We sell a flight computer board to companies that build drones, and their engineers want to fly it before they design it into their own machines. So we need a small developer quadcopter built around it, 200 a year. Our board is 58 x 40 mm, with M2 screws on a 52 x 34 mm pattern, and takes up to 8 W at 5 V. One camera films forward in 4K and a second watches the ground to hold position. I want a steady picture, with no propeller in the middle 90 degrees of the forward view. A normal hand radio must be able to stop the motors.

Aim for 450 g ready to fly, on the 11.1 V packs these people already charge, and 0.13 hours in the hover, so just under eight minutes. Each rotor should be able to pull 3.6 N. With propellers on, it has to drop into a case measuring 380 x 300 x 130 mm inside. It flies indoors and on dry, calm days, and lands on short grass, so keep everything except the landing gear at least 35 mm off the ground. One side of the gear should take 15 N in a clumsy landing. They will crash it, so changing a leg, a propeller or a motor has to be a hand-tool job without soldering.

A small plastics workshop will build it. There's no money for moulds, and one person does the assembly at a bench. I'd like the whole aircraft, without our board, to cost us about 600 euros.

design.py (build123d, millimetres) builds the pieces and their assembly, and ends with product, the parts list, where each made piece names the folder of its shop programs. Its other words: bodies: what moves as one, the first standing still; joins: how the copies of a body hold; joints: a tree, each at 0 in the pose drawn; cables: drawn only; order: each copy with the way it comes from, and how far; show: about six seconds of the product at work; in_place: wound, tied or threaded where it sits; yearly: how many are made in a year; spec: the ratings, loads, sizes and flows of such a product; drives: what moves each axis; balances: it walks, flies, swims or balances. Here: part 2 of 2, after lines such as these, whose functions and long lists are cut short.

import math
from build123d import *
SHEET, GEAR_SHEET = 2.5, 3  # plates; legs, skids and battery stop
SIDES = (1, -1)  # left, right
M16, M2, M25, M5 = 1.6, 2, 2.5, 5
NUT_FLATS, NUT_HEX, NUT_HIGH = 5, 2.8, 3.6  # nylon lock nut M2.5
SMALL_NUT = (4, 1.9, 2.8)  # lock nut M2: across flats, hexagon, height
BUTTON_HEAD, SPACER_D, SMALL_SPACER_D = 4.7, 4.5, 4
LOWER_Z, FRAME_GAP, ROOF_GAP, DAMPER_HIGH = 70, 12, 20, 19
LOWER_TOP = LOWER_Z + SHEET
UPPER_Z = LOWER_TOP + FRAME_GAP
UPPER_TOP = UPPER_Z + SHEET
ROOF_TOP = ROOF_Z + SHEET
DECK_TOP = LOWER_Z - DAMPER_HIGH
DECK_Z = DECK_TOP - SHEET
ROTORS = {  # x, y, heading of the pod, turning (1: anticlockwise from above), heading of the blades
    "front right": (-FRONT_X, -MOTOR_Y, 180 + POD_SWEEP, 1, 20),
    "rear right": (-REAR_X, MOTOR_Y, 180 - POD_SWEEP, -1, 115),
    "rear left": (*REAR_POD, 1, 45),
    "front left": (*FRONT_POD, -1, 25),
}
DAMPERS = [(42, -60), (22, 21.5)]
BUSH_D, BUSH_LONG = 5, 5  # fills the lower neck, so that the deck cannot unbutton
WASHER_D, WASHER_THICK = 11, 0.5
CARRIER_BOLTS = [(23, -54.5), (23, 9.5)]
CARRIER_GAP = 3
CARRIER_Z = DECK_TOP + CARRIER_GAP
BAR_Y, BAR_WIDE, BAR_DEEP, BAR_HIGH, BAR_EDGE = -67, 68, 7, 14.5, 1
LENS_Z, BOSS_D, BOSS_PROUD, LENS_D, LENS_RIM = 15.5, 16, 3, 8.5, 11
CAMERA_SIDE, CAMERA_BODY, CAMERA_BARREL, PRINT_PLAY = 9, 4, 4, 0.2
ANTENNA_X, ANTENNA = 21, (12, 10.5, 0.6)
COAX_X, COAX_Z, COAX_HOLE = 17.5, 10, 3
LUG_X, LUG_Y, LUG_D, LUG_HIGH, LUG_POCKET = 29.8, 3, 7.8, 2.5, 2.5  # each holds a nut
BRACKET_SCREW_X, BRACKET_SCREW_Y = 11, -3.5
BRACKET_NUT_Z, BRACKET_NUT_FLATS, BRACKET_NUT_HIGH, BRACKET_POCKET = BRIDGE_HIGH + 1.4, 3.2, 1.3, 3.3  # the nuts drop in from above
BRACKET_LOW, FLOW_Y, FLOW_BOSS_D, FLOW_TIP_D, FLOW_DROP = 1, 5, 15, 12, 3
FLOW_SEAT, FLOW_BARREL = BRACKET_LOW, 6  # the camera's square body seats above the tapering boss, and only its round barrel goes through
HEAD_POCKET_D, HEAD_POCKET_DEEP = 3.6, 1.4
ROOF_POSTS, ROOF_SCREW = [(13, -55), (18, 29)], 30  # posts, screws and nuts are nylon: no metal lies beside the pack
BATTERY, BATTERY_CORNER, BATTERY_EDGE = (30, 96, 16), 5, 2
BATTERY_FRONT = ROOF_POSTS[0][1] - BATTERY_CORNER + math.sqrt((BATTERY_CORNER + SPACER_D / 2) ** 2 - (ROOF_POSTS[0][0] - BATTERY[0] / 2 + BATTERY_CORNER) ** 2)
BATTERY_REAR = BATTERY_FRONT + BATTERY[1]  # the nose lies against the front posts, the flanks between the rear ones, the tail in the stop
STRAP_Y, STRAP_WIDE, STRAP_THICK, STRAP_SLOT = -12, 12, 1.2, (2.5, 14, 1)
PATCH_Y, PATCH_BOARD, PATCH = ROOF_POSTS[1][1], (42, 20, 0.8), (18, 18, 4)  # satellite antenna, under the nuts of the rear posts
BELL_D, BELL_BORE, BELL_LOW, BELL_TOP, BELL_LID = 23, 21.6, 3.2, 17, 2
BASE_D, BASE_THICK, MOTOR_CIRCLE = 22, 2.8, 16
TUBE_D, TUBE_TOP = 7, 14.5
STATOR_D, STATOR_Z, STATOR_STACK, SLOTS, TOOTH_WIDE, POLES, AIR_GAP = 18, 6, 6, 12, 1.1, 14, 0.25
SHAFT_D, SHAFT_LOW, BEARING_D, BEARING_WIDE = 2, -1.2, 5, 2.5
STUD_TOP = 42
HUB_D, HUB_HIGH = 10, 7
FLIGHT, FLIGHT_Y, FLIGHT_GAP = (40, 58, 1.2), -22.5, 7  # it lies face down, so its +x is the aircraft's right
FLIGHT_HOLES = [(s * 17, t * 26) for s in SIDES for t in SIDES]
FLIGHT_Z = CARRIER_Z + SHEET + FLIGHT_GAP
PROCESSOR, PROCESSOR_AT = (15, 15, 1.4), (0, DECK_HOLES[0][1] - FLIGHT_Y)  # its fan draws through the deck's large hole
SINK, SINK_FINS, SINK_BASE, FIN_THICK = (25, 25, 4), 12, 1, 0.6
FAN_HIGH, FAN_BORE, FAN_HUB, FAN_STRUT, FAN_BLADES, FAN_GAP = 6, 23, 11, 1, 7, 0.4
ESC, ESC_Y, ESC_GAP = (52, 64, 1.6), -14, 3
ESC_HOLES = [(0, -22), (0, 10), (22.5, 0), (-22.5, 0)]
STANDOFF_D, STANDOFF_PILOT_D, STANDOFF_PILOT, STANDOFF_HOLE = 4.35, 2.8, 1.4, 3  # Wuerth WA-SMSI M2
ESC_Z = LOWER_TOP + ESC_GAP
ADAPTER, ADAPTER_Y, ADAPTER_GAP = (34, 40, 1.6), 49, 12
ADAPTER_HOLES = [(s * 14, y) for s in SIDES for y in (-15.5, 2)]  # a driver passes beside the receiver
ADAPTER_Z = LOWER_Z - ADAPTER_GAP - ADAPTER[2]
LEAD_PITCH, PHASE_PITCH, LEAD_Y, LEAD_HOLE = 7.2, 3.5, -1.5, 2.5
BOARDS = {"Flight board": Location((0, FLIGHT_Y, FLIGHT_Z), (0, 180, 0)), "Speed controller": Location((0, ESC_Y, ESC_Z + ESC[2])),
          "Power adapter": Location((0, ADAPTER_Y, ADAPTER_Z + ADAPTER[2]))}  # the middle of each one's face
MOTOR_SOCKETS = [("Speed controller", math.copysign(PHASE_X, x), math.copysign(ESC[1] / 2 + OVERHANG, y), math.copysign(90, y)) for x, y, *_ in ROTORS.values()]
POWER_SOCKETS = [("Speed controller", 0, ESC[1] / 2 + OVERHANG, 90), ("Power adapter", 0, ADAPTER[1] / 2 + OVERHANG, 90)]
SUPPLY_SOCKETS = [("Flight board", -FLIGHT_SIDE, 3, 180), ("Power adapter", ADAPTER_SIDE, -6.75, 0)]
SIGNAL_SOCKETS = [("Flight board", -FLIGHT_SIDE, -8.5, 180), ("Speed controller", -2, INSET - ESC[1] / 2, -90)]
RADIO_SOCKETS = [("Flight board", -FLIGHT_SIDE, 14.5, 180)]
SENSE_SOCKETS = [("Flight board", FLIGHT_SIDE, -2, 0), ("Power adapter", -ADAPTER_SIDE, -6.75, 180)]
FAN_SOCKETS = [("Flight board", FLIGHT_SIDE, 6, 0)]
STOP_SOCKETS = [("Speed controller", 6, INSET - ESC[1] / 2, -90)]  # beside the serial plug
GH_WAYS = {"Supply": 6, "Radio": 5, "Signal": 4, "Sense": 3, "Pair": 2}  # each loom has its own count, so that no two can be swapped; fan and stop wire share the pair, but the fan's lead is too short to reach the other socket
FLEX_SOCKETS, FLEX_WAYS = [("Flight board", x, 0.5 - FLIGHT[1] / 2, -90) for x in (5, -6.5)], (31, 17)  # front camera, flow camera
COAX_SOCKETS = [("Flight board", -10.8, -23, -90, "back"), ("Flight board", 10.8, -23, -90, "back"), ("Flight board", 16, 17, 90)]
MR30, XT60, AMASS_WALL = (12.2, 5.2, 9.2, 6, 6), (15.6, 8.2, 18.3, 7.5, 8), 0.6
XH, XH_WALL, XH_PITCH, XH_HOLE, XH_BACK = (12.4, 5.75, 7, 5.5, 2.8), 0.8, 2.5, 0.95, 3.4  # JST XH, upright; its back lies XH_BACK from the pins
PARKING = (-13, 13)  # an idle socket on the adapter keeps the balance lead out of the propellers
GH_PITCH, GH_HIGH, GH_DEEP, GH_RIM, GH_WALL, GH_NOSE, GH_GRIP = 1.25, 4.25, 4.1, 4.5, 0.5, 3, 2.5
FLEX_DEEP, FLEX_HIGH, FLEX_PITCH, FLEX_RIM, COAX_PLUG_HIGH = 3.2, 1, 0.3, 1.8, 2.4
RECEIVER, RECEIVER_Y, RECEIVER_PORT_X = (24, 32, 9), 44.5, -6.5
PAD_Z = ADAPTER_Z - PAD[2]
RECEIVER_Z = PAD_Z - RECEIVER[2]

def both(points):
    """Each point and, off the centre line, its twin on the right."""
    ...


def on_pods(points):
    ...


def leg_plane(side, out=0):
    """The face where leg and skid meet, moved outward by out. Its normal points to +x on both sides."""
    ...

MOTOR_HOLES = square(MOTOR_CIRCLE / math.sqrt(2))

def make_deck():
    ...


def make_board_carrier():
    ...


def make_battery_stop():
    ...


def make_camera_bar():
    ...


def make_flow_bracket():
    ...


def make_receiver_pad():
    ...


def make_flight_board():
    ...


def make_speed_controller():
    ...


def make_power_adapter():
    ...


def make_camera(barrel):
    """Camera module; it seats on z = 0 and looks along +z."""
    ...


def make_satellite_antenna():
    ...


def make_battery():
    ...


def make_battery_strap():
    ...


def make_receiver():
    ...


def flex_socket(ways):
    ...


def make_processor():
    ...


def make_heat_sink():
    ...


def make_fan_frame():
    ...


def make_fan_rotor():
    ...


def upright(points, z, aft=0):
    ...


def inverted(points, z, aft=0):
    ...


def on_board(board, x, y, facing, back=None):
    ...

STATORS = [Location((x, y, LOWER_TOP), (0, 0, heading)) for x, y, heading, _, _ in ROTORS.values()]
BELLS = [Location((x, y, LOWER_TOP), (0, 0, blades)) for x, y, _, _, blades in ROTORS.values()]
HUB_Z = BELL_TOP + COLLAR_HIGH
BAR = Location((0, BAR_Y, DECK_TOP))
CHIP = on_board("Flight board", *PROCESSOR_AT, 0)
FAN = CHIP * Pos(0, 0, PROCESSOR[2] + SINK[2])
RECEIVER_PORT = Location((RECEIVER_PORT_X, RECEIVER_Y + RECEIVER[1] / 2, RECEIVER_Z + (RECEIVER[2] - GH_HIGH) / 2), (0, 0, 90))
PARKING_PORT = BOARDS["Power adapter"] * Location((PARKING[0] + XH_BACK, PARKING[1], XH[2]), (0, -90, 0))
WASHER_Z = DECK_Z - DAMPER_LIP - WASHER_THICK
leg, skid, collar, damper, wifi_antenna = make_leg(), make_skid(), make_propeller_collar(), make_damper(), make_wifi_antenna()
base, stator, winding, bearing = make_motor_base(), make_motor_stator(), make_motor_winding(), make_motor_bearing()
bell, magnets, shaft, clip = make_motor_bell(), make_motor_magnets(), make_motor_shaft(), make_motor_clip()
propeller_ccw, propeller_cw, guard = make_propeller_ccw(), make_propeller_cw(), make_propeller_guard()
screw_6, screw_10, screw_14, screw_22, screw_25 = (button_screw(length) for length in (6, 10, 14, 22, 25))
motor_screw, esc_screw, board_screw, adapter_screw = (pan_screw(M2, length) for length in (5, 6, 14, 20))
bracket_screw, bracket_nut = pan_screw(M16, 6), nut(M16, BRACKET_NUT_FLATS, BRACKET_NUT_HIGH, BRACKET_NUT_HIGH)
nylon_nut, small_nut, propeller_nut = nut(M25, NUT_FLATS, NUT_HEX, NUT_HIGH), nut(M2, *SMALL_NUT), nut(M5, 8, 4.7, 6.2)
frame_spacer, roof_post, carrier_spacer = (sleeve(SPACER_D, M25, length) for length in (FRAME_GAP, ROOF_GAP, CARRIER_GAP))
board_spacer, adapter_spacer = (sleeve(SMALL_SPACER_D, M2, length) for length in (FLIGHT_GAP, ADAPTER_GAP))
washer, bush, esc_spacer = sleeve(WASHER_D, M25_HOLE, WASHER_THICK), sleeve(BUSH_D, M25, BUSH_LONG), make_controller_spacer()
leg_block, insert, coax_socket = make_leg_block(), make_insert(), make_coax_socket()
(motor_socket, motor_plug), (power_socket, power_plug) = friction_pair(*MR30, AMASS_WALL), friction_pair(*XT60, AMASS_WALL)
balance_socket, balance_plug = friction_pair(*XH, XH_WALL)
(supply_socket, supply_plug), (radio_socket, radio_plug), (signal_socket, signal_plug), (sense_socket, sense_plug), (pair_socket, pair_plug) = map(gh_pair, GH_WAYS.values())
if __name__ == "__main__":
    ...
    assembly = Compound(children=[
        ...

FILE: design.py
        *[p * nylon_nut for p in upright(both(ROOF_POSTS[:1]), ROOF_TOP) + upright(both(ROOF_POSTS[1:]), ROOF_TOP + PATCH_BOARD[2])],  # Nylon nut
        Location((0, PATCH_Y, ROOF_TOP)) * make_satellite_antenna(),  # Satellite antenna-1
        Location((0, BATTERY_FRONT + BATTERY[1] / 2, UPPER_TOP)) * make_battery(),  # Battery-1
        Location((0, 0, UPPER_TOP)) * make_battery_stop(),  # Battery stop-1
        Location((0, STRAP_Y, UPPER_Z)) * make_battery_strap(),  # Battery strap-1
        *[p * base for p in STATORS],  # Motor base
        *[p * stator for p in STATORS],  # Motor stator
        *[p * winding for p in STATORS],  # Motor winding
        *[p * Pos(0, 0, z) * bearing for p in STATORS for z in (0, TUBE_TOP - BEARING_WIDE)],  # Motor bearing
        *[p * bell for p in BELLS],  # Motor bell
        *[p * magnets for p in BELLS],  # Motor magnets
        *[p * shaft for p in BELLS],  # Motor shaft
        *[p * clip for p in BELLS],  # Motor clip
        *[p * motor_screw for p in inverted(on_pods(MOTOR_HOLES), LOWER_Z)],  # Motor screw
        *[p * Pos(0, 0, BELL_TOP) * collar for p in BELLS],  # Propeller collar
        *[p * Pos(0, 0, HUB_Z) * propeller_ccw for p in BELLS[0::2]],  # Propeller CCW
        *[p * Pos(0, 0, HUB_Z) * propeller_cw for p in BELLS[1::2]],  # Propeller CW
        *[p * Pos(0, 0, HUB_Z + HUB_HIGH) * propeller_nut for p in BELLS],  # Propeller nut
        *[p * Pos(0, 0, FRAME_GAP + SHEET) * guard for p in STATORS],  # Propeller guard
        Location((0, 0, DECK_Z)) * make_deck(),  # Deck-1
        *[p * damper for p in upright(both(DAMPERS), DECK_TOP)],  # Damper
        *[p * screw_6 for p in inverted(both(DAMPERS), WASHER_Z)],  # Damper screw
        *[p * washer for p in upright(both(DAMPERS), WASHER_Z)],  # Damper washer
        *[p * bush for p in upright(both(DAMPERS), WASHER_Z + WASHER_THICK)],  # Damper bush
        BAR * make_camera_bar(),  # Camera bar-1
        *[p * screw_10 for p in inverted(both([(LUG_X, LUG_Y)]), DECK_Z, BAR_Y)],  # Short screw
        *[BAR * p * nylon_nut for p in upright(both([(LUG_X, LUG_Y)]), LUG_HIGH)],  # Nylon nut
        *[BAR * p * bracket_nut for p in upright(both([(BRACKET_SCREW_X, BRACKET_SCREW_Y)]), BRACKET_NUT_Z)],  # Bracket nut
        BAR * make_flow_bracket(),  # Flow bracket-1
        *[BAR * p * bracket_screw for p in inverted(both([(BRACKET_SCREW_X, BRACKET_SCREW_Y)]), BRACKET_LOW + HEAD_POCKET_DEEP)],  # Bracket screw
        BAR * Location((0, CAMERA_BARREL - BAR_DEEP - BOSS_PROUD, LENS_Z), (90, 0, 0)) * make_camera(CAMERA_BARREL),  # Front camera-1
        BAR * Location((0, FLOW_Y, FLOW_SEAT), (180, 0, 0)) * make_camera(FLOW_BARREL),  # Flow camera-1
        *[BAR * Location((side * ANTENNA_X, ANTENNA[2] - BAR_DEEP, BAR_HIGH / 2), (90, 0, 0)) * wifi_antenna for side in SIDES],  # Wifi antenna
        Location((0, FLIGHT_Y, CARRIER_Z)) * make_board_carrier(),  # Board carrier-1
        *[p * carrier_spacer for p in upright(both(CARRIER_BOLTS), DECK_TOP)],  # Carrier spacer
        *[p * screw_14 for p in upright(both(CARRIER_BOLTS), CARRIER_Z + SHEET)],  # Carrier screw
        *[p * nylon_nut for p in inverted(both(CARRIER_BOLTS), DECK_Z)],  # Nylon nut
        BOARDS["Flight board"] * Pos(0, 0, -FLIGHT[2]) * make_flight_board(),  # Flight board-1
        *[p * board_spacer for p in upright(FLIGHT_HOLES, CARRIER_Z + SHEET, FLIGHT_Y)],  # Board spacer
        *[p * board_screw for p in inverted(FLIGHT_HOLES, CARRIER_Z, FLIGHT_Y)],  # Board screw
        *[p * small_nut for p in upright(FLIGHT_HOLES, FLIGHT_Z + FLIGHT[2], FLIGHT_Y)],  # Small nut
        CHIP * make_processor(),  # Processor-1
        CHIP * Pos(0, 0, PROCESSOR[2]) * make_heat_sink(),  # Heat sink-1
        FAN * make_fan_frame(),  # Fan frame-1
        FAN * make_fan_rotor(),  # Fan rotor-1
        Location((0, ESC_Y, ESC_Z)) * make_speed_controller(),  # Speed controller-1
        *[p * esc_spacer for p in upright(ESC_HOLES, LOWER_TOP, ESC_Y)],  # Controller spacer
        *[p * esc_screw for p in inverted(ESC_HOLES, LOWER_Z, ESC_Y)],  # Controller screw
        Location((0, ADAPTER_Y, ADAPTER_Z)) * make_power_adapter(),  # Power adapter-1
        *[p * adapter_spacer for p in upright(ADAPTER_HOLES, ADAPTER_Z + ADAPTER[2], ADAPTER_Y)],  # Adapter spacer
        *[p * adapter_screw for p in inverted(ADAPTER_HOLES, ADAPTER_Z, ADAPTER_Y)],  # Adapter screw
        *[p * small_nut for p in upright(ADAPTER_HOLES, LOWER_TOP, ADAPTER_Y)],  # Small nut
        Location((0, RECEIVER_Y, PAD_Z)) * make_receiver_pad(),  # Receiver pad-1
        Location((0, RECEIVER_Y, RECEIVER_Z)) * make_receiver(),  # Receiver-1
        *[on_board(*s) * motor_socket for s in MOTOR_SOCKETS],  # Phase socket
        *[on_board(*s) * motor_plug for s in MOTOR_SOCKETS],  # Phase plug
        *[on_board(*s) * power_socket for s in POWER_SOCKETS],  # Power socket
        *[on_board(*s) * power_plug for s in POWER_SOCKETS],  # Power plug
        *[on_board(*s) * supply_socket for s in SUPPLY_SOCKETS],  # Supply socket
        *[on_board(*s) * supply_plug for s in SUPPLY_SOCKETS],  # Supply plug
        *[on_board(*s) * signal_socket for s in SIGNAL_SOCKETS],  # Signal socket
        *[on_board(*s) * signal_plug for s in SIGNAL_SOCKETS],  # Signal plug
        on_board(*RADIO_SOCKETS[0]) * radio_socket,  # Radio socket-1
        on_board(*RADIO_SOCKETS[0]) * radio_plug,  # Radio plug-1
        RECEIVER_PORT * radio_plug,  # Radio plug-2
        *[on_board(*s) * sense_socket for s in SENSE_SOCKETS],  # Sense socket
        *[on_board(*s) * sense_plug for s in SENSE_SOCKETS],  # Sense plug
        *[on_board(*s) * pair_socket for s in FAN_SOCKETS + STOP_SOCKETS],  # Pair socket
        *[on_board(*s) * pair_plug for s in FAN_SOCKETS + STOP_SOCKETS],  # Pair plug
        PARKING_PORT * balance_socket,  # Balance socket-1
        PARKING_PORT * balance_plug,  # Balance plug-1
        on_board(*FLEX_SOCKETS[0]) * flex_socket(FLEX_WAYS[0]),  # Front flex socket-1
        on_board(*FLEX_SOCKETS[1]) * flex_socket(FLEX_WAYS[1]),  # Flow flex socket-1
        *[on_board(*s) * coax_socket for s in COAX_SOCKETS],  # Coax socket
    ])


# Wiring. A way is a list of (point, step): the step leads from one wire of a loom to the next.
UP, DOWN, FORE, AFT, LEFT, RIGHT = [0, 0, 1], [0, 0, -1], [0, -1, 0], [0, 1, 0], [1, 0, 0], [-1, 0, 0]
BLACK, RED, WHITE = "black rubber", "#d0283c rubber", "#d8d8dc rubber"


def wire(d, finish, points, leaves, arrives):
    points = [Vector(*p) for p in points]
    ways = [Vector(*leaves), *((b - a).normalized() + (c - b).normalized() for a, b, c in zip(points, points[1:], points[2:])), Vector(*arrives)]
    return {"d": d, "finish": finish, "through": [["frame", list(p), list(w.normalized())] for p, w in zip(points, ways)]}


def loom(d, finishes, way, leaves, arrives):
    return [wire(d, finish, [Vector(*p) + Vector(*step) * (k - (len(finishes) - 1) / 2) for p, step in way], leaves, arrives) for k, finish in enumerate(finishes)]


def plug_end(place, size):
    return (place * Pos(size[-1], 0, size[1] / 2)).position


def gh_end(where, empty=0):
    """The middle of the wires at a plug whose last ways may be empty."""
    return (on_board(*where) * Pos(GH_GRIP, -empty * GH_PITCH / 2, GH_HIGH / 2)).position


def coax_end(where):
    return (on_board(*where) * Pos(1, 0, COAX_PLUG_HIGH - 0.7)).position


def flex_end(where):
    return (on_board(*where) * Pos(0, 0, FLEX_HIGH / 2)).position


FRONT_ARM_WAY = [((20, -61, 79), (2, 1.8, 0)), ((31, -65, 78), (0, 1.8, 0)), ((54, -64, 75), (0, 1.6, 0)), ((78, -65, 73.4), (0.2, 1.6, 0))]
REAR_ARM_WAY = [((20.5, 38.5, 79), (2, -1.6, 0)), ((29, 46.5, 77), (0.8, -1.5, 0)), ((45, 54, 73.6), (0.7, -1.4, 0))]


def phase_wires(k):
    x, y = list(ROTORS.values())[k][:2]
    side = math.copysign(1, x)
    along = [((side * p[0], *p[1:]), (side * s[0], *s[1:])) for p, s in (FRONT_ARM_WAY if y < 0 else REAR_ARM_WAY)]
    motor = Plane(STATORS[k])
    step = motor.y_dir * (1.6 if x * y < 0 else -1.6)
    way = [(plug_end(on_board(*MOTOR_SOCKETS[k]), MR30), (side * PHASE_PITCH, 0, 0)), *along, (motor.from_local_coords((-BASE_D / 2, 0, BASE_THICK / 2)), step)]
    return loom(1.4, (RED, BLACK, BLACK) if k == 3 else (BLACK,) * 3, way, FORE if y < 0 else AFT, motor.x_dir)


POLES_APART, PINS_APART, STACKED = (LEAD_PITCH, 0, 0), (0, GH_PITCH, 0), (0, 0, -1.2)
BATTERY_WAY = [((0, BATTERY_REAR, UPPER_TOP + 7), (4, 0, 0)), ((0, 62, 91), (4, 0, 0)), ((0, 84, 80), (4, 0, 0)), ((0, 89, 68), (5, 0, 0)),
               (plug_end(on_board(*POWER_SOCKETS[1]), XT60), POLES_APART)]
BALANCE_WAY = [((-8, BATTERY_REAR, UPPER_TOP + 6), (1.2, 0, 0)), ((-8.5, 54, 92), (1.2, 0, 0)), ((-10, 61, 85), (0.9, 0.9, 0)), ((-12, 62, 76), (0, 1.8, 0)),
               (plug_end(PARKING_PORT, XH), (0, XH_PITCH, 0))]
ESC_POWER_WAY = [(plug_end(on_board(*POWER_SOCKETS[0]), XT60), POLES_APART), ((0, 39, 79.5), POLES_APART), ((0, ADAPTER_Y + LEAD_Y - 0.5, LOWER_Z), POLES_APART),
                 ((0, ADAPTER_Y + LEAD_Y, ADAPTER_Z + ADAPTER[2]), POLES_APART)]
SUPPLY_WAY = [(gh_end(SUPPLY_SOCKETS[0]), PINS_APART), ((30, -15, 61), (-0.8, 0.6, -0.5)), ((32.5, -7, 59.5), (-0.4, -0.6, -1)), ((32.5, 2, 55.5), (0, -0.4, -1.1)),
              ((32.5, 14, 55), STACKED), ((34, 27, 58), (-0.5, 0, -1.1)), ((33, 37, 61), (-0.9, -0.6, -0.5)), ((26, 42, 61), (0, -1.2, 0)),
              (gh_end(SUPPLY_SOCKETS[1]), (0, -GH_PITCH, 0))]
RECEIVER_WAY = [(gh_end(RADIO_SOCKETS[0], empty=1), PINS_APART), ((27.5, -7, 57), (0, 1.1, 0)), ((29.5, -1, 50.5), (-0.8, 0.5, 0.5)), ((32.5, 10, 49), (-1, 0, 0)),
                ((34.5, 23, 49), (-1, 0, 0)), ((32, 36, 47), (-1, -0.2, 0)), ((25, 54, 49), (-0.9, -0.4, 0)), ((12, 69, 52), (-0.5, -0.9, 0)), ((-3, 70, 50.5), (0.7, -0.8, 0)),
                ((RECEIVER_PORT * Pos(GH_GRIP, -GH_PITCH / 2, GH_HIGH / 2)).position, (GH_PITCH, 0, 0))]
# The serial loom goes round the nose, where a finger reaches its plug, and leaves the deck free to shake.
SERIAL_WAY = [(gh_end(SIGNAL_SOCKETS[0]), (0, -GH_PITCH, 0)), ((29, -35, 61), (-0.8, -0.5, 0)), ((28, -45, 60.5), (-0.9, 0, 0)), ((21, -55, 64), (-0.4, 0.3, 0.7)),
              ((11, -60, 67.5), (0, 0.9, 0)), ((2, -62, 70), (0.6, 0.7, 0)), ((0, -60.5, 76), (0.9, 0, 0)), ((0, -55, 79), (1, 0, 0)),
              (gh_end(SIGNAL_SOCKETS[1]), (GH_PITCH, 0, 0))]
# The stop wire shares the crimp of the receiver's output at the flight board's plug, and follows the serial loom.
STOP_WAY = [gh_end(RADIO_SOCKETS[0]) + Vector(0, GH_PITCH, 0.9), (25.5, -11.5, 63.6), (25.5, -24, 63.6), (25.5, -35, 63), (25, -45, 63.2), (21, -54.5, 67),
            (11, -57.3, 67.6), (4.5, -60, 70.3), (4, -60, 76), (5, -55, 79), gh_end(STOP_SOCKETS[0], empty=1)]
SENSE_WAY = [(gh_end(SENSE_SOCKETS[0], empty=1), PINS_APART), ((-29, -23, 58), (0.3, 1, 0)), ((-32, -14, 52), (0.7, 0, 0.7)), ((-31, 4, 52.5), (0.7, 0, 0.7)),
             ((-33, 22, 56), (1, 0, 0)), ((-29, 37, 59), (0.8, -0.6, 0)), (gh_end(SENSE_SOCKETS[1], empty=1), (0, -GH_PITCH, 0))]
FAN_WAY = [((FAN * Pos(SINK[0] / 2, 6, FAN_STRUT / 2)).position, (0, 0.9, 0)), ((-22, -19, 57.6), (0, 0.9, 0)), ((-27, -18, 59.3), (0, 1, 0)), (gh_end(FAN_SOCKETS[0]), PINS_APART)]
SPARE_COIL = [(39, 44, 79), (50, 50, 79), (61, 48, 79), (61, 39, 80), (51, 38, 80), (46, 45, 81), (53, 51, 81), (61, 45, 82), (55, 37, 82.5), (46, 38, 83),
              (41, 45, 83), (35, 45, 83), (34, 39, 80), (41, 32, 74.5), (44, 28, 78), (42.5, 27, 82.5), (36, 24.5, 83)]
LACING_WAY = [(-45, -65, UPPER_Z), (-39, -65, 80.5), (-37.5, -68.4, 77.5), (-37, -65, 75.6), (-36.5, -61.4, 77.5), (-35, -64, 80.5), (-28, -63, UPPER_Z)]
SATELLITE_WAY = [coax_end(COAX_SOCKETS[2]), (-13.5, 1, 60.5), (-7, 9, 60), (15, 10, 61), (26, 8, 61.5), (31.5, 16, 61), (31.5, 28, 65), (31, 38, 69), (32, 41, 76), *SPARE_COIL,
                 (29, 22, 83), (24, 20, 86), (20, 18, 97), (15, 14, 109), (5, 13, 112), (0, PATCH_Y - PATCH[1] / 2, ROOF_TOP + 2)]

# Rails and leads
#   11.1 V, 8.5 A in hover, 32 A at full throttle: 3S battery > XT60 > the power adapter's 40 A fuse > 14 AWG pair > XT60 > speed controller.
#   The battery plug is the hard disconnect. The pack has no electronics of its own and is charged off the aircraft, on a balance charger;
#   in flight its balance lead is parked on the adapter. The flight board lands at 10.2 V. The 5 V starts above 9.1 V and rides through sag down to 5.8 V.
#   With no motor current for 10 s, the adapter shuts the 5 V down at 9.9 V, and stays off until the pack is unplugged.
#   5 V, 1.6 A of the loom's 3: 4 A fuse > the adapter's converter > six-way JST GH > flight board, which makes 3.3 V (flash, Wi-Fi, receiver),
#   3.0 V (card, USB), 2.8 V (cameras), 1.8 V (the processor's pads, memory, sensors), 1.2 V (memory, cameras) and the core's 1.0 V.
#   Fan, 0.08 A: the flight board's 5 V, two-way GH. It runs whenever the battery is in, and keeps the processor near 55 C on the bench.
#   Motors 1 to 4, 10 A peak each: bridges 1 to 4 of the speed controller > MR30 > three 20 AWG wires. Back-EMF gives the position; no brakes, no encoders.
#   Each bridge reads its own shunt by two sense tracks, limits at 10 A and stops a motor that is blocked.
#   Speed controller: serial line from the flight board's level shifters, four-way GH; it stops the motors when the line is silent, and loses its 3.3 V when the enable wire falls.
#   Stop wire: the receiver's serial output straight to the speed controller, one wire in a two-way GH; its command or its silence stops the motors, even if the flight board hangs.
#   Receiver (arming and kill): 3.3 V and serial line, four wires in a five-way GH. Battery voltage: two wires in a three-way GH, from the adapter's divider to the power manager's converter input.
#   Wi-Fi and satellite antennas: coax with U.FL plugs. Cameras: flex cables to the flight board's front edge, drawn by their thickness
CABLES = [
    *loom(3.4, (BLACK, RED), BATTERY_WAY, AFT, FORE),
    *loom(1.1, (BLACK, BLACK, BLACK, RED), BALANCE_WAY, AFT, DOWN),
    *loom(3.4, (BLACK, RED), ESC_POWER_WAY, AFT, DOWN),
    *[w for k in range(4) for w in phase_wires(k)],
    wire(0.8, BLACK, LACING_WAY, DOWN, UP),  # lacing cord round the front right motor's wires
    *loom(1, (BLACK, WHITE, BLACK, BLACK, BLACK, WHITE), SUPPLY_WAY, LEFT, RIGHT),
    *loom(0.8, (BLACK, RED, WHITE, BLACK), RECEIVER_WAY, LEFT, FORE),
    *loom(0.8, (BLACK, WHITE, BLACK, BLACK), SERIAL_WAY, LEFT, AFT),
    wire(0.8, WHITE, STOP_WAY, LEFT, AFT),
    *loom(0.8, (RED, BLACK), SENSE_WAY, RIGHT, LEFT),
    *loom(0.8, (RED, BLACK), FAN_WAY, RIGHT, LEFT),
    wire(0.8, BLACK, SATELLITE_WAY, AFT, AFT),
    *[wire(0.8, BLACK, [coax_end(where), (side * COAX_X, BAR_Y + 1, DECK_TOP + COAX_Z), (side * COAX_X, BAR_Y - BAR_DEEP + ANTENNA[2], DECK_TOP + COAX_Z)], FORE, FORE)
      for side, where in zip(SIDES, COAX_SOCKETS)],
    wire(0.2, "#b06a20 plastic", [flex_end(FLEX_SOCKETS[0]), (0, BAR_Y - BAR_DEEP - BOSS_PROUD + CAMERA_BARREL + CAMERA_BODY, DECK_TOP + LENS_Z - 2)], FORE, FORE),
    wire(0.2, "#b06a20 plastic", [flex_end(FLEX_SOCKETS[1]), (0, BAR_Y + FLOW_Y, DECK_TOP + FLOW_SEAT + CAMERA_BODY)], FORE, DOWN),
]


def copies(name, first, last=None):
    """Name-1 to Name-first, or Name-first to Name-last."""
    return [f"{name}-{k}" for k in (range(first, last + 1) if last else range(1, first + 1))]


def put(names, way, travel=30):
    return {"put": names, "from": list(way), "travel": travel}


def made(folder, material, finish):
    return {"folder": folder, "material": material, "finish": finish}


def bought(name, material, finish, grams, **more):
    return {"bought": name, "material": material, "finish": finish, "grams": grams, **more}


def thread(d, pitch, start, end, male=False):
    return {"male": male, "d": d, "pitch": pitch, "from": list(start), "to": list(end)}


def spacer(screw, outside, length):
    grams = round(math.pi / 4 * (outside ** 2 - screw ** 2) * length * 1.14e-3, 2)
    return bought(f"round spacer M{screw} x {length}, tapped through, outside {outside}, nylon", "PA6", "white plastic", grams,
                  threads=[thread(screw, {M2: 0.4, M25: 0.45}[screw], (0, 0, 0), (0, 0, length))])


SOCKETS = {"Phase": MOTOR_SOCKETS, "Power": POWER_SOCKETS, "Supply": SUPPLY_SOCKETS, "Radio": RADIO_SOCKETS, "Signal": SIGNAL_SOCKETS, "Sense": SENSE_SOCKETS,
           "Pair": FAN_SOCKETS + STOP_SOCKETS, "Balance": [("Power adapter", *PARKING, 0)], "Front flex": FLEX_SOCKETS[:1], "Flow flex": FLEX_SOCKETS[1:], "Coax": COAX_SOCKETS}
SOLDERED = [(f"{kind} socket-{k}", where) for kind, places in SOCKETS.items() for k, where in enumerate(places, 1)]


def fitted_board(board, *more):
    sides = [([name for name, where in SOLDERED if where[0] == board and Plane(on_board(*where)).z_dir.Z * way[2] > 0], way) for way in (UP, DOWN)]
    return {"group": board, "steps": [{"put": [f"{board}-1"]}, *(put(names, way) for names, way in sides if names), *more]}


def motor_parts(k):
    return [f"Motor {part}-{k}" for part in ("base", "stator", "winding", "bell", "magnets", "shaft", "clip")] + copies("Motor bearing", 2 * k - 1, 2 * k)


def leg_block(k, side):
    out = leg_plane(side).z_dir * side
    return [{"group": f"block {k}", "steps": [{"put": [f"Leg block-{k}"]}, put(copies("Insert", 2 * k - 1, 2 * k), out, 10)]}, put([f"@block {k}"], UP)]


def landing_gear(k, side):
    plane = leg_plane(side)
    out = plane.z_dir * side
    return [{"group": f"gear {k}", "steps": [{"put": [f"Leg-{k}"]}, put([f"Skid-{k}"], out), put(copies("Short screw", 2 * k - 1, 2 * k), out),
                                             put(copies("Nylon nut", 23 + 2 * k, 24 + 2 * k), -out)]},
            put([f"@gear {k}"], -plane.y_dir), put(copies("Keeper screw", 2 * k - 1, 2 * k), out, 15)]


def damper_plug(k):
    return [{"group": f"damper plug {k}", "steps": [{"put": [f"Damper screw-{k}"]}, put([f"Damper washer-{k}"], UP), put([f"Damper bush-{k}"], UP)]},
            put([f"@damper plug {k}"], DOWN)]


BLUE, POM = "#0a8cf0 plastic", "acetal (POM)"
MOTOR = "brushless outrunner motor 1806, 2300 KV, 11.1 V 10 A, M5 stud, four M2 on a 16 mm circle"
COOLER = "heat sink with fan 25 x 25 x 10, 5 V 0.4 W, with thermal tape"
PROPELLERS = ["Propeller CCW-1", "Propeller CW-1", "Propeller CCW-2", "Propeller CW-2"]

product = {
    "name": "Plate-frame developer quadcopter",
    "yearly": 200,
    "pieces": {
        "Lower plate": made("lower_plate", POM, BLUE),
        "Upper plate": made("upper_plate", POM, BLUE),
        "Roof plate": made("roof_plate", POM, BLUE),
        "Deck": made("deck", POM, BLUE),
        "Board carrier": made("board_carrier", POM, BLUE),
        "Leg": made("leg", POM, BLUE),
        "Skid": made("skid", POM, BLUE),
        "Leg block": made("leg_block", "PA12", BLUE),
        "Battery stop": made("battery_stop", POM, BLUE),
        "Camera bar": made("camera_bar", "resin", "#d9a930 plastic"),
        "Flow bracket": made("flow_bracket", "resin", "white plastic"),
        "Propeller collar": made("propeller_collar", "aluminium 6061-T6", "aluminium"),
        "Propeller guard": made("propeller_guard", "PA12", BLUE),
        "Receiver pad": made("receiver_pad", "foam", "black foam"),
        "Flight board": made("flight_board", "FR4", "#14301e plastic"),
        "Speed controller": made("speed_controller", "FR4", "#14301e plastic"),
        "Power adapter": made("power_adapter", "FR4", "#14301e plastic"),
        "Motor base": bought(MOTOR, "aluminium 7075", "black anodised", 2.6, threads=[thread(M2, 0.4, (x, y, 0), (x, y, BASE_THICK)) for x, y in MOTOR_HOLES]),
        "Motor stator": bought(MOTOR, "electrical steel", "steel", 4.4),
        "Motor winding": bought(MOTOR, "copper", "copper", 2.8),
        "Motor bearing": bought(MOTOR, "bearing steel", "steel", 0.2),
        "Motor bell": bought(MOTOR, "aluminium and steel", "black anodised", 5.4, threads=[thread(M5, 0.8, (0, 0, HUB_Z + 4), (0, 0, STUD_TOP), male=True)]),
        "Motor magnets": bought(MOTOR, "neodymium", "nickel", 3.4),
        "Motor shaft": bought(MOTOR, "hardened steel", "steel", 0.5),
        "Motor clip": bought(MOTOR, "spring steel", "steel", 0.03),
        "Propeller CCW": bought("propeller 5 x 3, two blades, anticlockwise, bore 5", "PA6-GF30", "#26282c plastic", 3),
        "Propeller CW": bought("propeller 5 x 3, two blades, clockwise, bore 5", "PA6-GF30", "#26282c plastic", 3),
        "Propeller nut": {"bought": "ISO7040 M5", "finish": "blackened steel"},
        **{name: {"bought": f"ISO7380 M2.5x{length}", "finish": "blackened steel"} for name, length in
           (("Damper screw", 6), ("Short screw", 10), ("Carrier screw", 14), ("Frame screw", 22), ("Long screw", 25))},
        "Roof screw": bought(f"pan head screw M2.5 x {ROOF_SCREW}, nylon", "PA6", "white plastic", 0.2, threads=[thread(M25, 0.45, (0, 0, 0), (0, 0, -ROOF_SCREW), male=True)]),
        "Board screw": {"bought": "ISO7045 M2x14"},
        "Adapter screw": {"bought": "ISO7045 M2x20"},
        "Keeper screw": {"bought": "ISO7380 M2.5x6 with locking patch", "finish": "blackened steel"},
        "Insert": {"bought": "INSERT M2.5x4"},
        "Motor screw": {"bought": "ISO7045 M2x5 with locking patch"},
        "Controller screw": {"bought": "ISO7045 M2x6 with locking patch"},
        "Bracket screw": {"bought": "ISO7045 M1.6x6 with locking patch"},
        "Bracket nut": {"bought": "ISO4032 M1.6"},
        "Small nut": bought("hexagon lock nut M2, nylon insert", "steel", "zinc steel", 0.17, threads=[thread(M2, 0.4, (0, 0, 0), (0, 0, SMALL_NUT[2]))]),
        "Nylon nut": bought("hexagon lock nut M2.5, all nylon", "PA6", "white plastic", 0.07, threads=[thread(M25, 0.45, (0, 0, 0), (0, 0, NUT_HIGH))]),
        "Frame spacer": spacer(M25, SPACER_D, FRAME_GAP),
        "Roof post": spacer(M25, SPACER_D, ROOF_GAP),
        "Carrier spacer": spacer(M25, SPACER_D, CARRIER_GAP),
        "Board spacer": spacer(M2, SMALL_SPACER_D, FLIGHT_GAP),
        "Controller spacer": bought("solder-on spacer M2 x 3, tapped through, WA-SMSI", "steel", "steel", 0.3,
                                    threads=[thread(M2, 0.4, (0, 0, 0), (0, 0, ESC_GAP + STANDOFF_PILOT))]),
        "Adapter spacer": spacer(M2, SMALL_SPACER_D, ADAPTER_GAP),
        "Damper": bought("gimbal damping ball 16 x 19, hollow, 40 Shore A, for 8 mm holes", "silicone", "black rubber", 1.9),
        "Damper bush": spacer(M25, BUSH_D, BUSH_LONG),
        "Damper washer": bought("large washer 2.7 x 11 x 0.5, stainless", "stainless steel 304", "steel", 0.35),
        "Battery": bought("lithium polymer battery 3S, 11.1 V, 1000 mAh, 45C, with balance lead", "lithium polymer", "#e6ecf4 plastic", 88),
        "Battery strap": bought("hook-and-loop strap 12 x 120, rubber-faced", "fabric", "black fabric", 1.5, flexible=True),
        "Front camera": bought("camera module 13 MP, 4K, four MIPI lanes, with flex cable", "plastic", "black plastic", 0.8),
        "Flow camera": bought("camera module VGA, global shutter, one MIPI lane, with flex cable", "plastic", "#303234 plastic", 0.8),
        "Wifi antenna": bought("Wi-Fi antenna 2.4 and 5 GHz, self-adhesive, with U.FL lead", "FR4", "#b9bc9a plastic", 0.4),
        "Satellite antenna": bought("GNSS patch antenna 18 x 18 on a ground board, with U.FL lead", "ceramic", "#cdbfa5 plastic", 8),
        "Receiver": bought("radio control receiver 2.4 GHz, 3.3 V, serial output", "ABS", "#8e9092 plastic", 6),
        "Processor": bought("quad-core application processor with stacked 2 GB memory, BGA 15 x 15", "plastic", "black plastic", 0.8),
        "Heat sink": bought(COOLER, "aluminium 6063", "black anodised", 3.1),
        "Fan frame": bought(COOLER, "PBT-GF30", "black plastic", 2.2),
        "Fan rotor": bought(COOLER, "PBT-GF30", "#303234 plastic", 1.3),
        "Phase socket": bought("connector MR30PW-M, 3 poles, 15 A", "PA6", "black plastic", 1.3),
        "Phase plug": bought("connector plug MR30-FB, 3 poles, 15 A", "PA6", "black plastic", 1),
        "Power socket": bought("connector XT60PW-M, 2 poles, 60 A peak", "PA6", "#e0b820 plastic", 3.6),
        "Power plug": bought("connector plug XT60-F, 2 poles, 60 A peak", "PA6", "black plastic", 3.2),
        "Balance socket": bought("connector socket JST XH, 4 ways, upright", "PA6", "white plastic", 0.4),
        "Balance plug": bought("connector plug JST XH, 4 ways", "PA6", "white plastic", 0.3),
        **{f"{kind} {half}": bought(f"connector {half} JST GH, {ways} ways", "PA6", "#efe8d8 plastic", 0.04 * ways)
           for kind, ways in GH_WAYS.items() for half in ("socket", "plug")},
        **{f"{camera} flex socket": bought(f"flex cable connector FH26, {ways} ways", "plastic", "#efe8d8 plastic", 0.05) for camera, ways in zip(("Front", "Flow"), FLEX_WAYS)},
        "Coax socket": bought("coaxial connector U.FL", "brass", "gold", 0.03),
    },
    "bodies": {"frame": [], **{f"{name} rotor": [f"Motor {part}-{k}" for part in ("bell", "magnets", "shaft", "clip")] + [f"Propeller collar-{k}", prop, f"Propeller nut-{k}"]
                               for k, (name, prop) in enumerate(zip(ROTORS, PROPELLERS), 1)}},
    "joins": [
        *[[name, f"{where[0]}-1", "solder"] for name, where in SOLDERED],
        *[[name, "Speed controller-1", "solder"] for name in copies("Controller spacer", 4)],
        ["Processor-1", "Flight board-1", "solder"],
        # XT60, MR30 and XH plugs hold by their sprung pins and pull out by hand
        *[[name.replace("socket", "plug"), name, "press"] for name, _ in SOLDERED if name.startswith(("Phase", "Power", "Balance"))],
        *[[name.replace("socket", "plug"), name, "snap"] for name, _ in SOLDERED if name.startswith(tuple(GH_WAYS))],
        ["Radio plug-2", "Receiver-1", "snap"],
        *[[f"Insert-{k}", f"Leg block-{(k + 1) // 2}", "press"] for k in range(1, 5)],
        *[[f"Damper bush-{k}", f"Damper-{k}", "press"] for k in range(1, 5)],
        ["Front camera-1", "Camera bar-1", "glue"], ["Flow camera-1", "Flow bracket-1", "glue"],
        # Heat sink, Wi-Fi antennas and receiver sit on double-sided tape
        ["Heat sink-1", "Processor-1", "glue"],
        *[[name, "Camera bar-1", "glue"] for name in copies("Wifi antenna", 2)],
        ["Receiver pad-1", "Power adapter-1", "glue"], ["Receiver-1", "Receiver pad-1", "glue"],
        # The strap is drawn tight and closes on itself by hook and loop
        ["Battery strap-1", "Battery-1", "tie"], ["Battery strap-1", "Upper plate-1", "tie"],
    ],
    "joints": [{"name": name, "type": "hinge", "on": "frame", "moves": f"{name} rotor", "at": [x, y, LOWER_TOP + STATOR_Z], "axis": [0, 0, turning]}
               for name, (x, y, _, turning, _) in ROTORS.items()],
    # 2300 rpm/V gives 4.15 mN m an ampere: 6 A steady, 10 A peak, 22,000 rpm under load.
    # A propeller gives 1.25 N at 12,200 rpm for 0.0115 N m (hover), and 3.6 N at 20,500 rpm for 0.030 N m: nearly three times the weight in all.
    "drives": [{"joint": name, "by": [f"Motor stator-{k}", f"Motor magnets-{k}"], "rated": 0.024, "peak": 0.04, "speed": 132000, "brake": False}
               for k, name in enumerate(ROTORS, 1)],
    "balances": True,
    "cables": CABLES,
    "order": [
        {"put": ["Lower plate-1"]},
        *[put(motor_parts(k), UP) for k in range(1, 5)], put(copies("Motor screw", 16), DOWN),
        put(copies("Damper", 4), DOWN),
        fitted_board("Power adapter", put(copies("Adapter screw", 4), DOWN), put(copies("Adapter spacer", 4), UP)), put(["@Power adapter"], DOWN), put(copies("Small nut", 5, 8), UP),
        fitted_board("Speed controller", put(copies("Controller spacer", 4), DOWN)), put(["@Speed controller"], UP), put(copies("Controller screw", 4), DOWN),
        put(["Phase plug-1", "Phase plug-4"], FORE, 10), put(["Phase plug-2", "Phase plug-3", "Power plug-1"], AFT, 10),
        *[step for k, side in enumerate(SIDES, 1) for step in leg_block(k, side)],
        # Every spacer is run onto its screw first, so the top comes down with twenty studs and nothing stands loose.
        {"group": "top", "steps": [{"put": ["Upper plate-1"]}, {"put": ["Battery strap-1"], "in_place": "threaded"},
                                   put(copies("Roof screw", 4), DOWN, 40), put(copies("Roof post", 4), UP), put(["Roof plate-1"], UP),
                                   put(["Satellite antenna-1"], UP), put(copies("Nylon nut", 29, 32), UP),
                                   put(["Battery stop-1"], AFT), put(copies("Propeller guard", 4), UP),
                                   put(copies("Frame screw", 6) + copies("Long screw", 14), UP), put(copies("Frame spacer", 20), DOWN)]},
        put(["@top"], UP, 50), put(copies("Frame screw", 7, 10), UP), put(copies("Nylon nut", 24), DOWN, 8),
        put(["Receiver pad-1"], DOWN), put(["Receiver-1"], DOWN),
        {"group": "bracket", "steps": [{"put": ["Flow bracket-1"]}, put(["Flow camera-1"], UP)]},
        {"group": "cameras", "steps": [{"put": ["Camera bar-1"]}, put(["Front camera-1"], AFT), put(copies("Wifi antenna", 2), FORE),
                                       put(copies("Bracket nut", 2), UP), put(["@bracket"], DOWN), put(copies("Bracket screw", 2), DOWN)]},
        fitted_board("Flight board", put(["Processor-1"], DOWN), put(["Heat sink-1", "Fan frame-1", "Fan rotor-1"], DOWN), put(["Pair plug-1"], RIGHT, 8)),
        {"group": "computer", "steps": [{"put": ["Board carrier-1"]}, put(copies("Carrier screw", 4), UP), put(copies("Carrier spacer", 4), DOWN),
                                        put(copies("Board screw", 4), DOWN), put(copies("Board spacer", 4), UP), put(["@Flight board"], UP), put(copies("Small nut", 4), UP)]},
        {"group": "deck", "steps": [{"put": ["Deck-1"]}, put(["@cameras"], UP), put(copies("Short screw", 5, 6), DOWN), put(copies("Nylon nut", 33, 34), UP),
                                    put(["@computer"], UP), put(copies("Nylon nut", 35, 38), DOWN),
                                    put(["Supply plug-1", "Signal plug-1", "Radio plug-1"], LEFT, 8), put(["Sense plug-1"], RIGHT, 8)]},
        # The deck is hung with its looms free; their far ends are plugged afterwards, at the nose and the tail.
        put(["@deck"], DOWN, 50), *[step for k in range(1, 5) for step in damper_plug(k)],
        put(["Signal plug-2"], FORE, 8), put(["Pair plug-2"], FORE, 8), put(["Supply plug-2"], LEFT, 8), put(["Sense plug-2"], RIGHT, 8), put(["Radio plug-2"], AFT, 8),
        *[step for k, side in enumerate(SIDES, 1) for step in landing_gear(k, side)],
        put(copies("Propeller collar", 4), UP), put(PROPELLERS, UP), put(copies("Propeller nut", 4), UP),
        {"put": ["Battery-1"], "path": [[0, 0, GEAR_SHEET + 0.3], [0, 115, 0]]}, put(["Balance plug-1"], UP, 8), put(["Power plug-2"], AFT, 10),
    ],
    "show": [*[{"move": {name: 360}, "seconds": 0.5} for name in ROTORS],
             {"move": {name: 2520 for name in ROTORS}, "seconds": 2.5, "steady": True},
             {"move": {name: 4320 + 360 * rotor[3] for name, rotor in ROTORS.items()}, "seconds": 1.5, "steady": True}],
    "spec": {"grams": 450, "volts": 11.1, "run_hours": 0.13,
             "loads": [{"on": name, "newtons": 3.6, "way": UP} for name in copies("Motor base", 4)]},
}
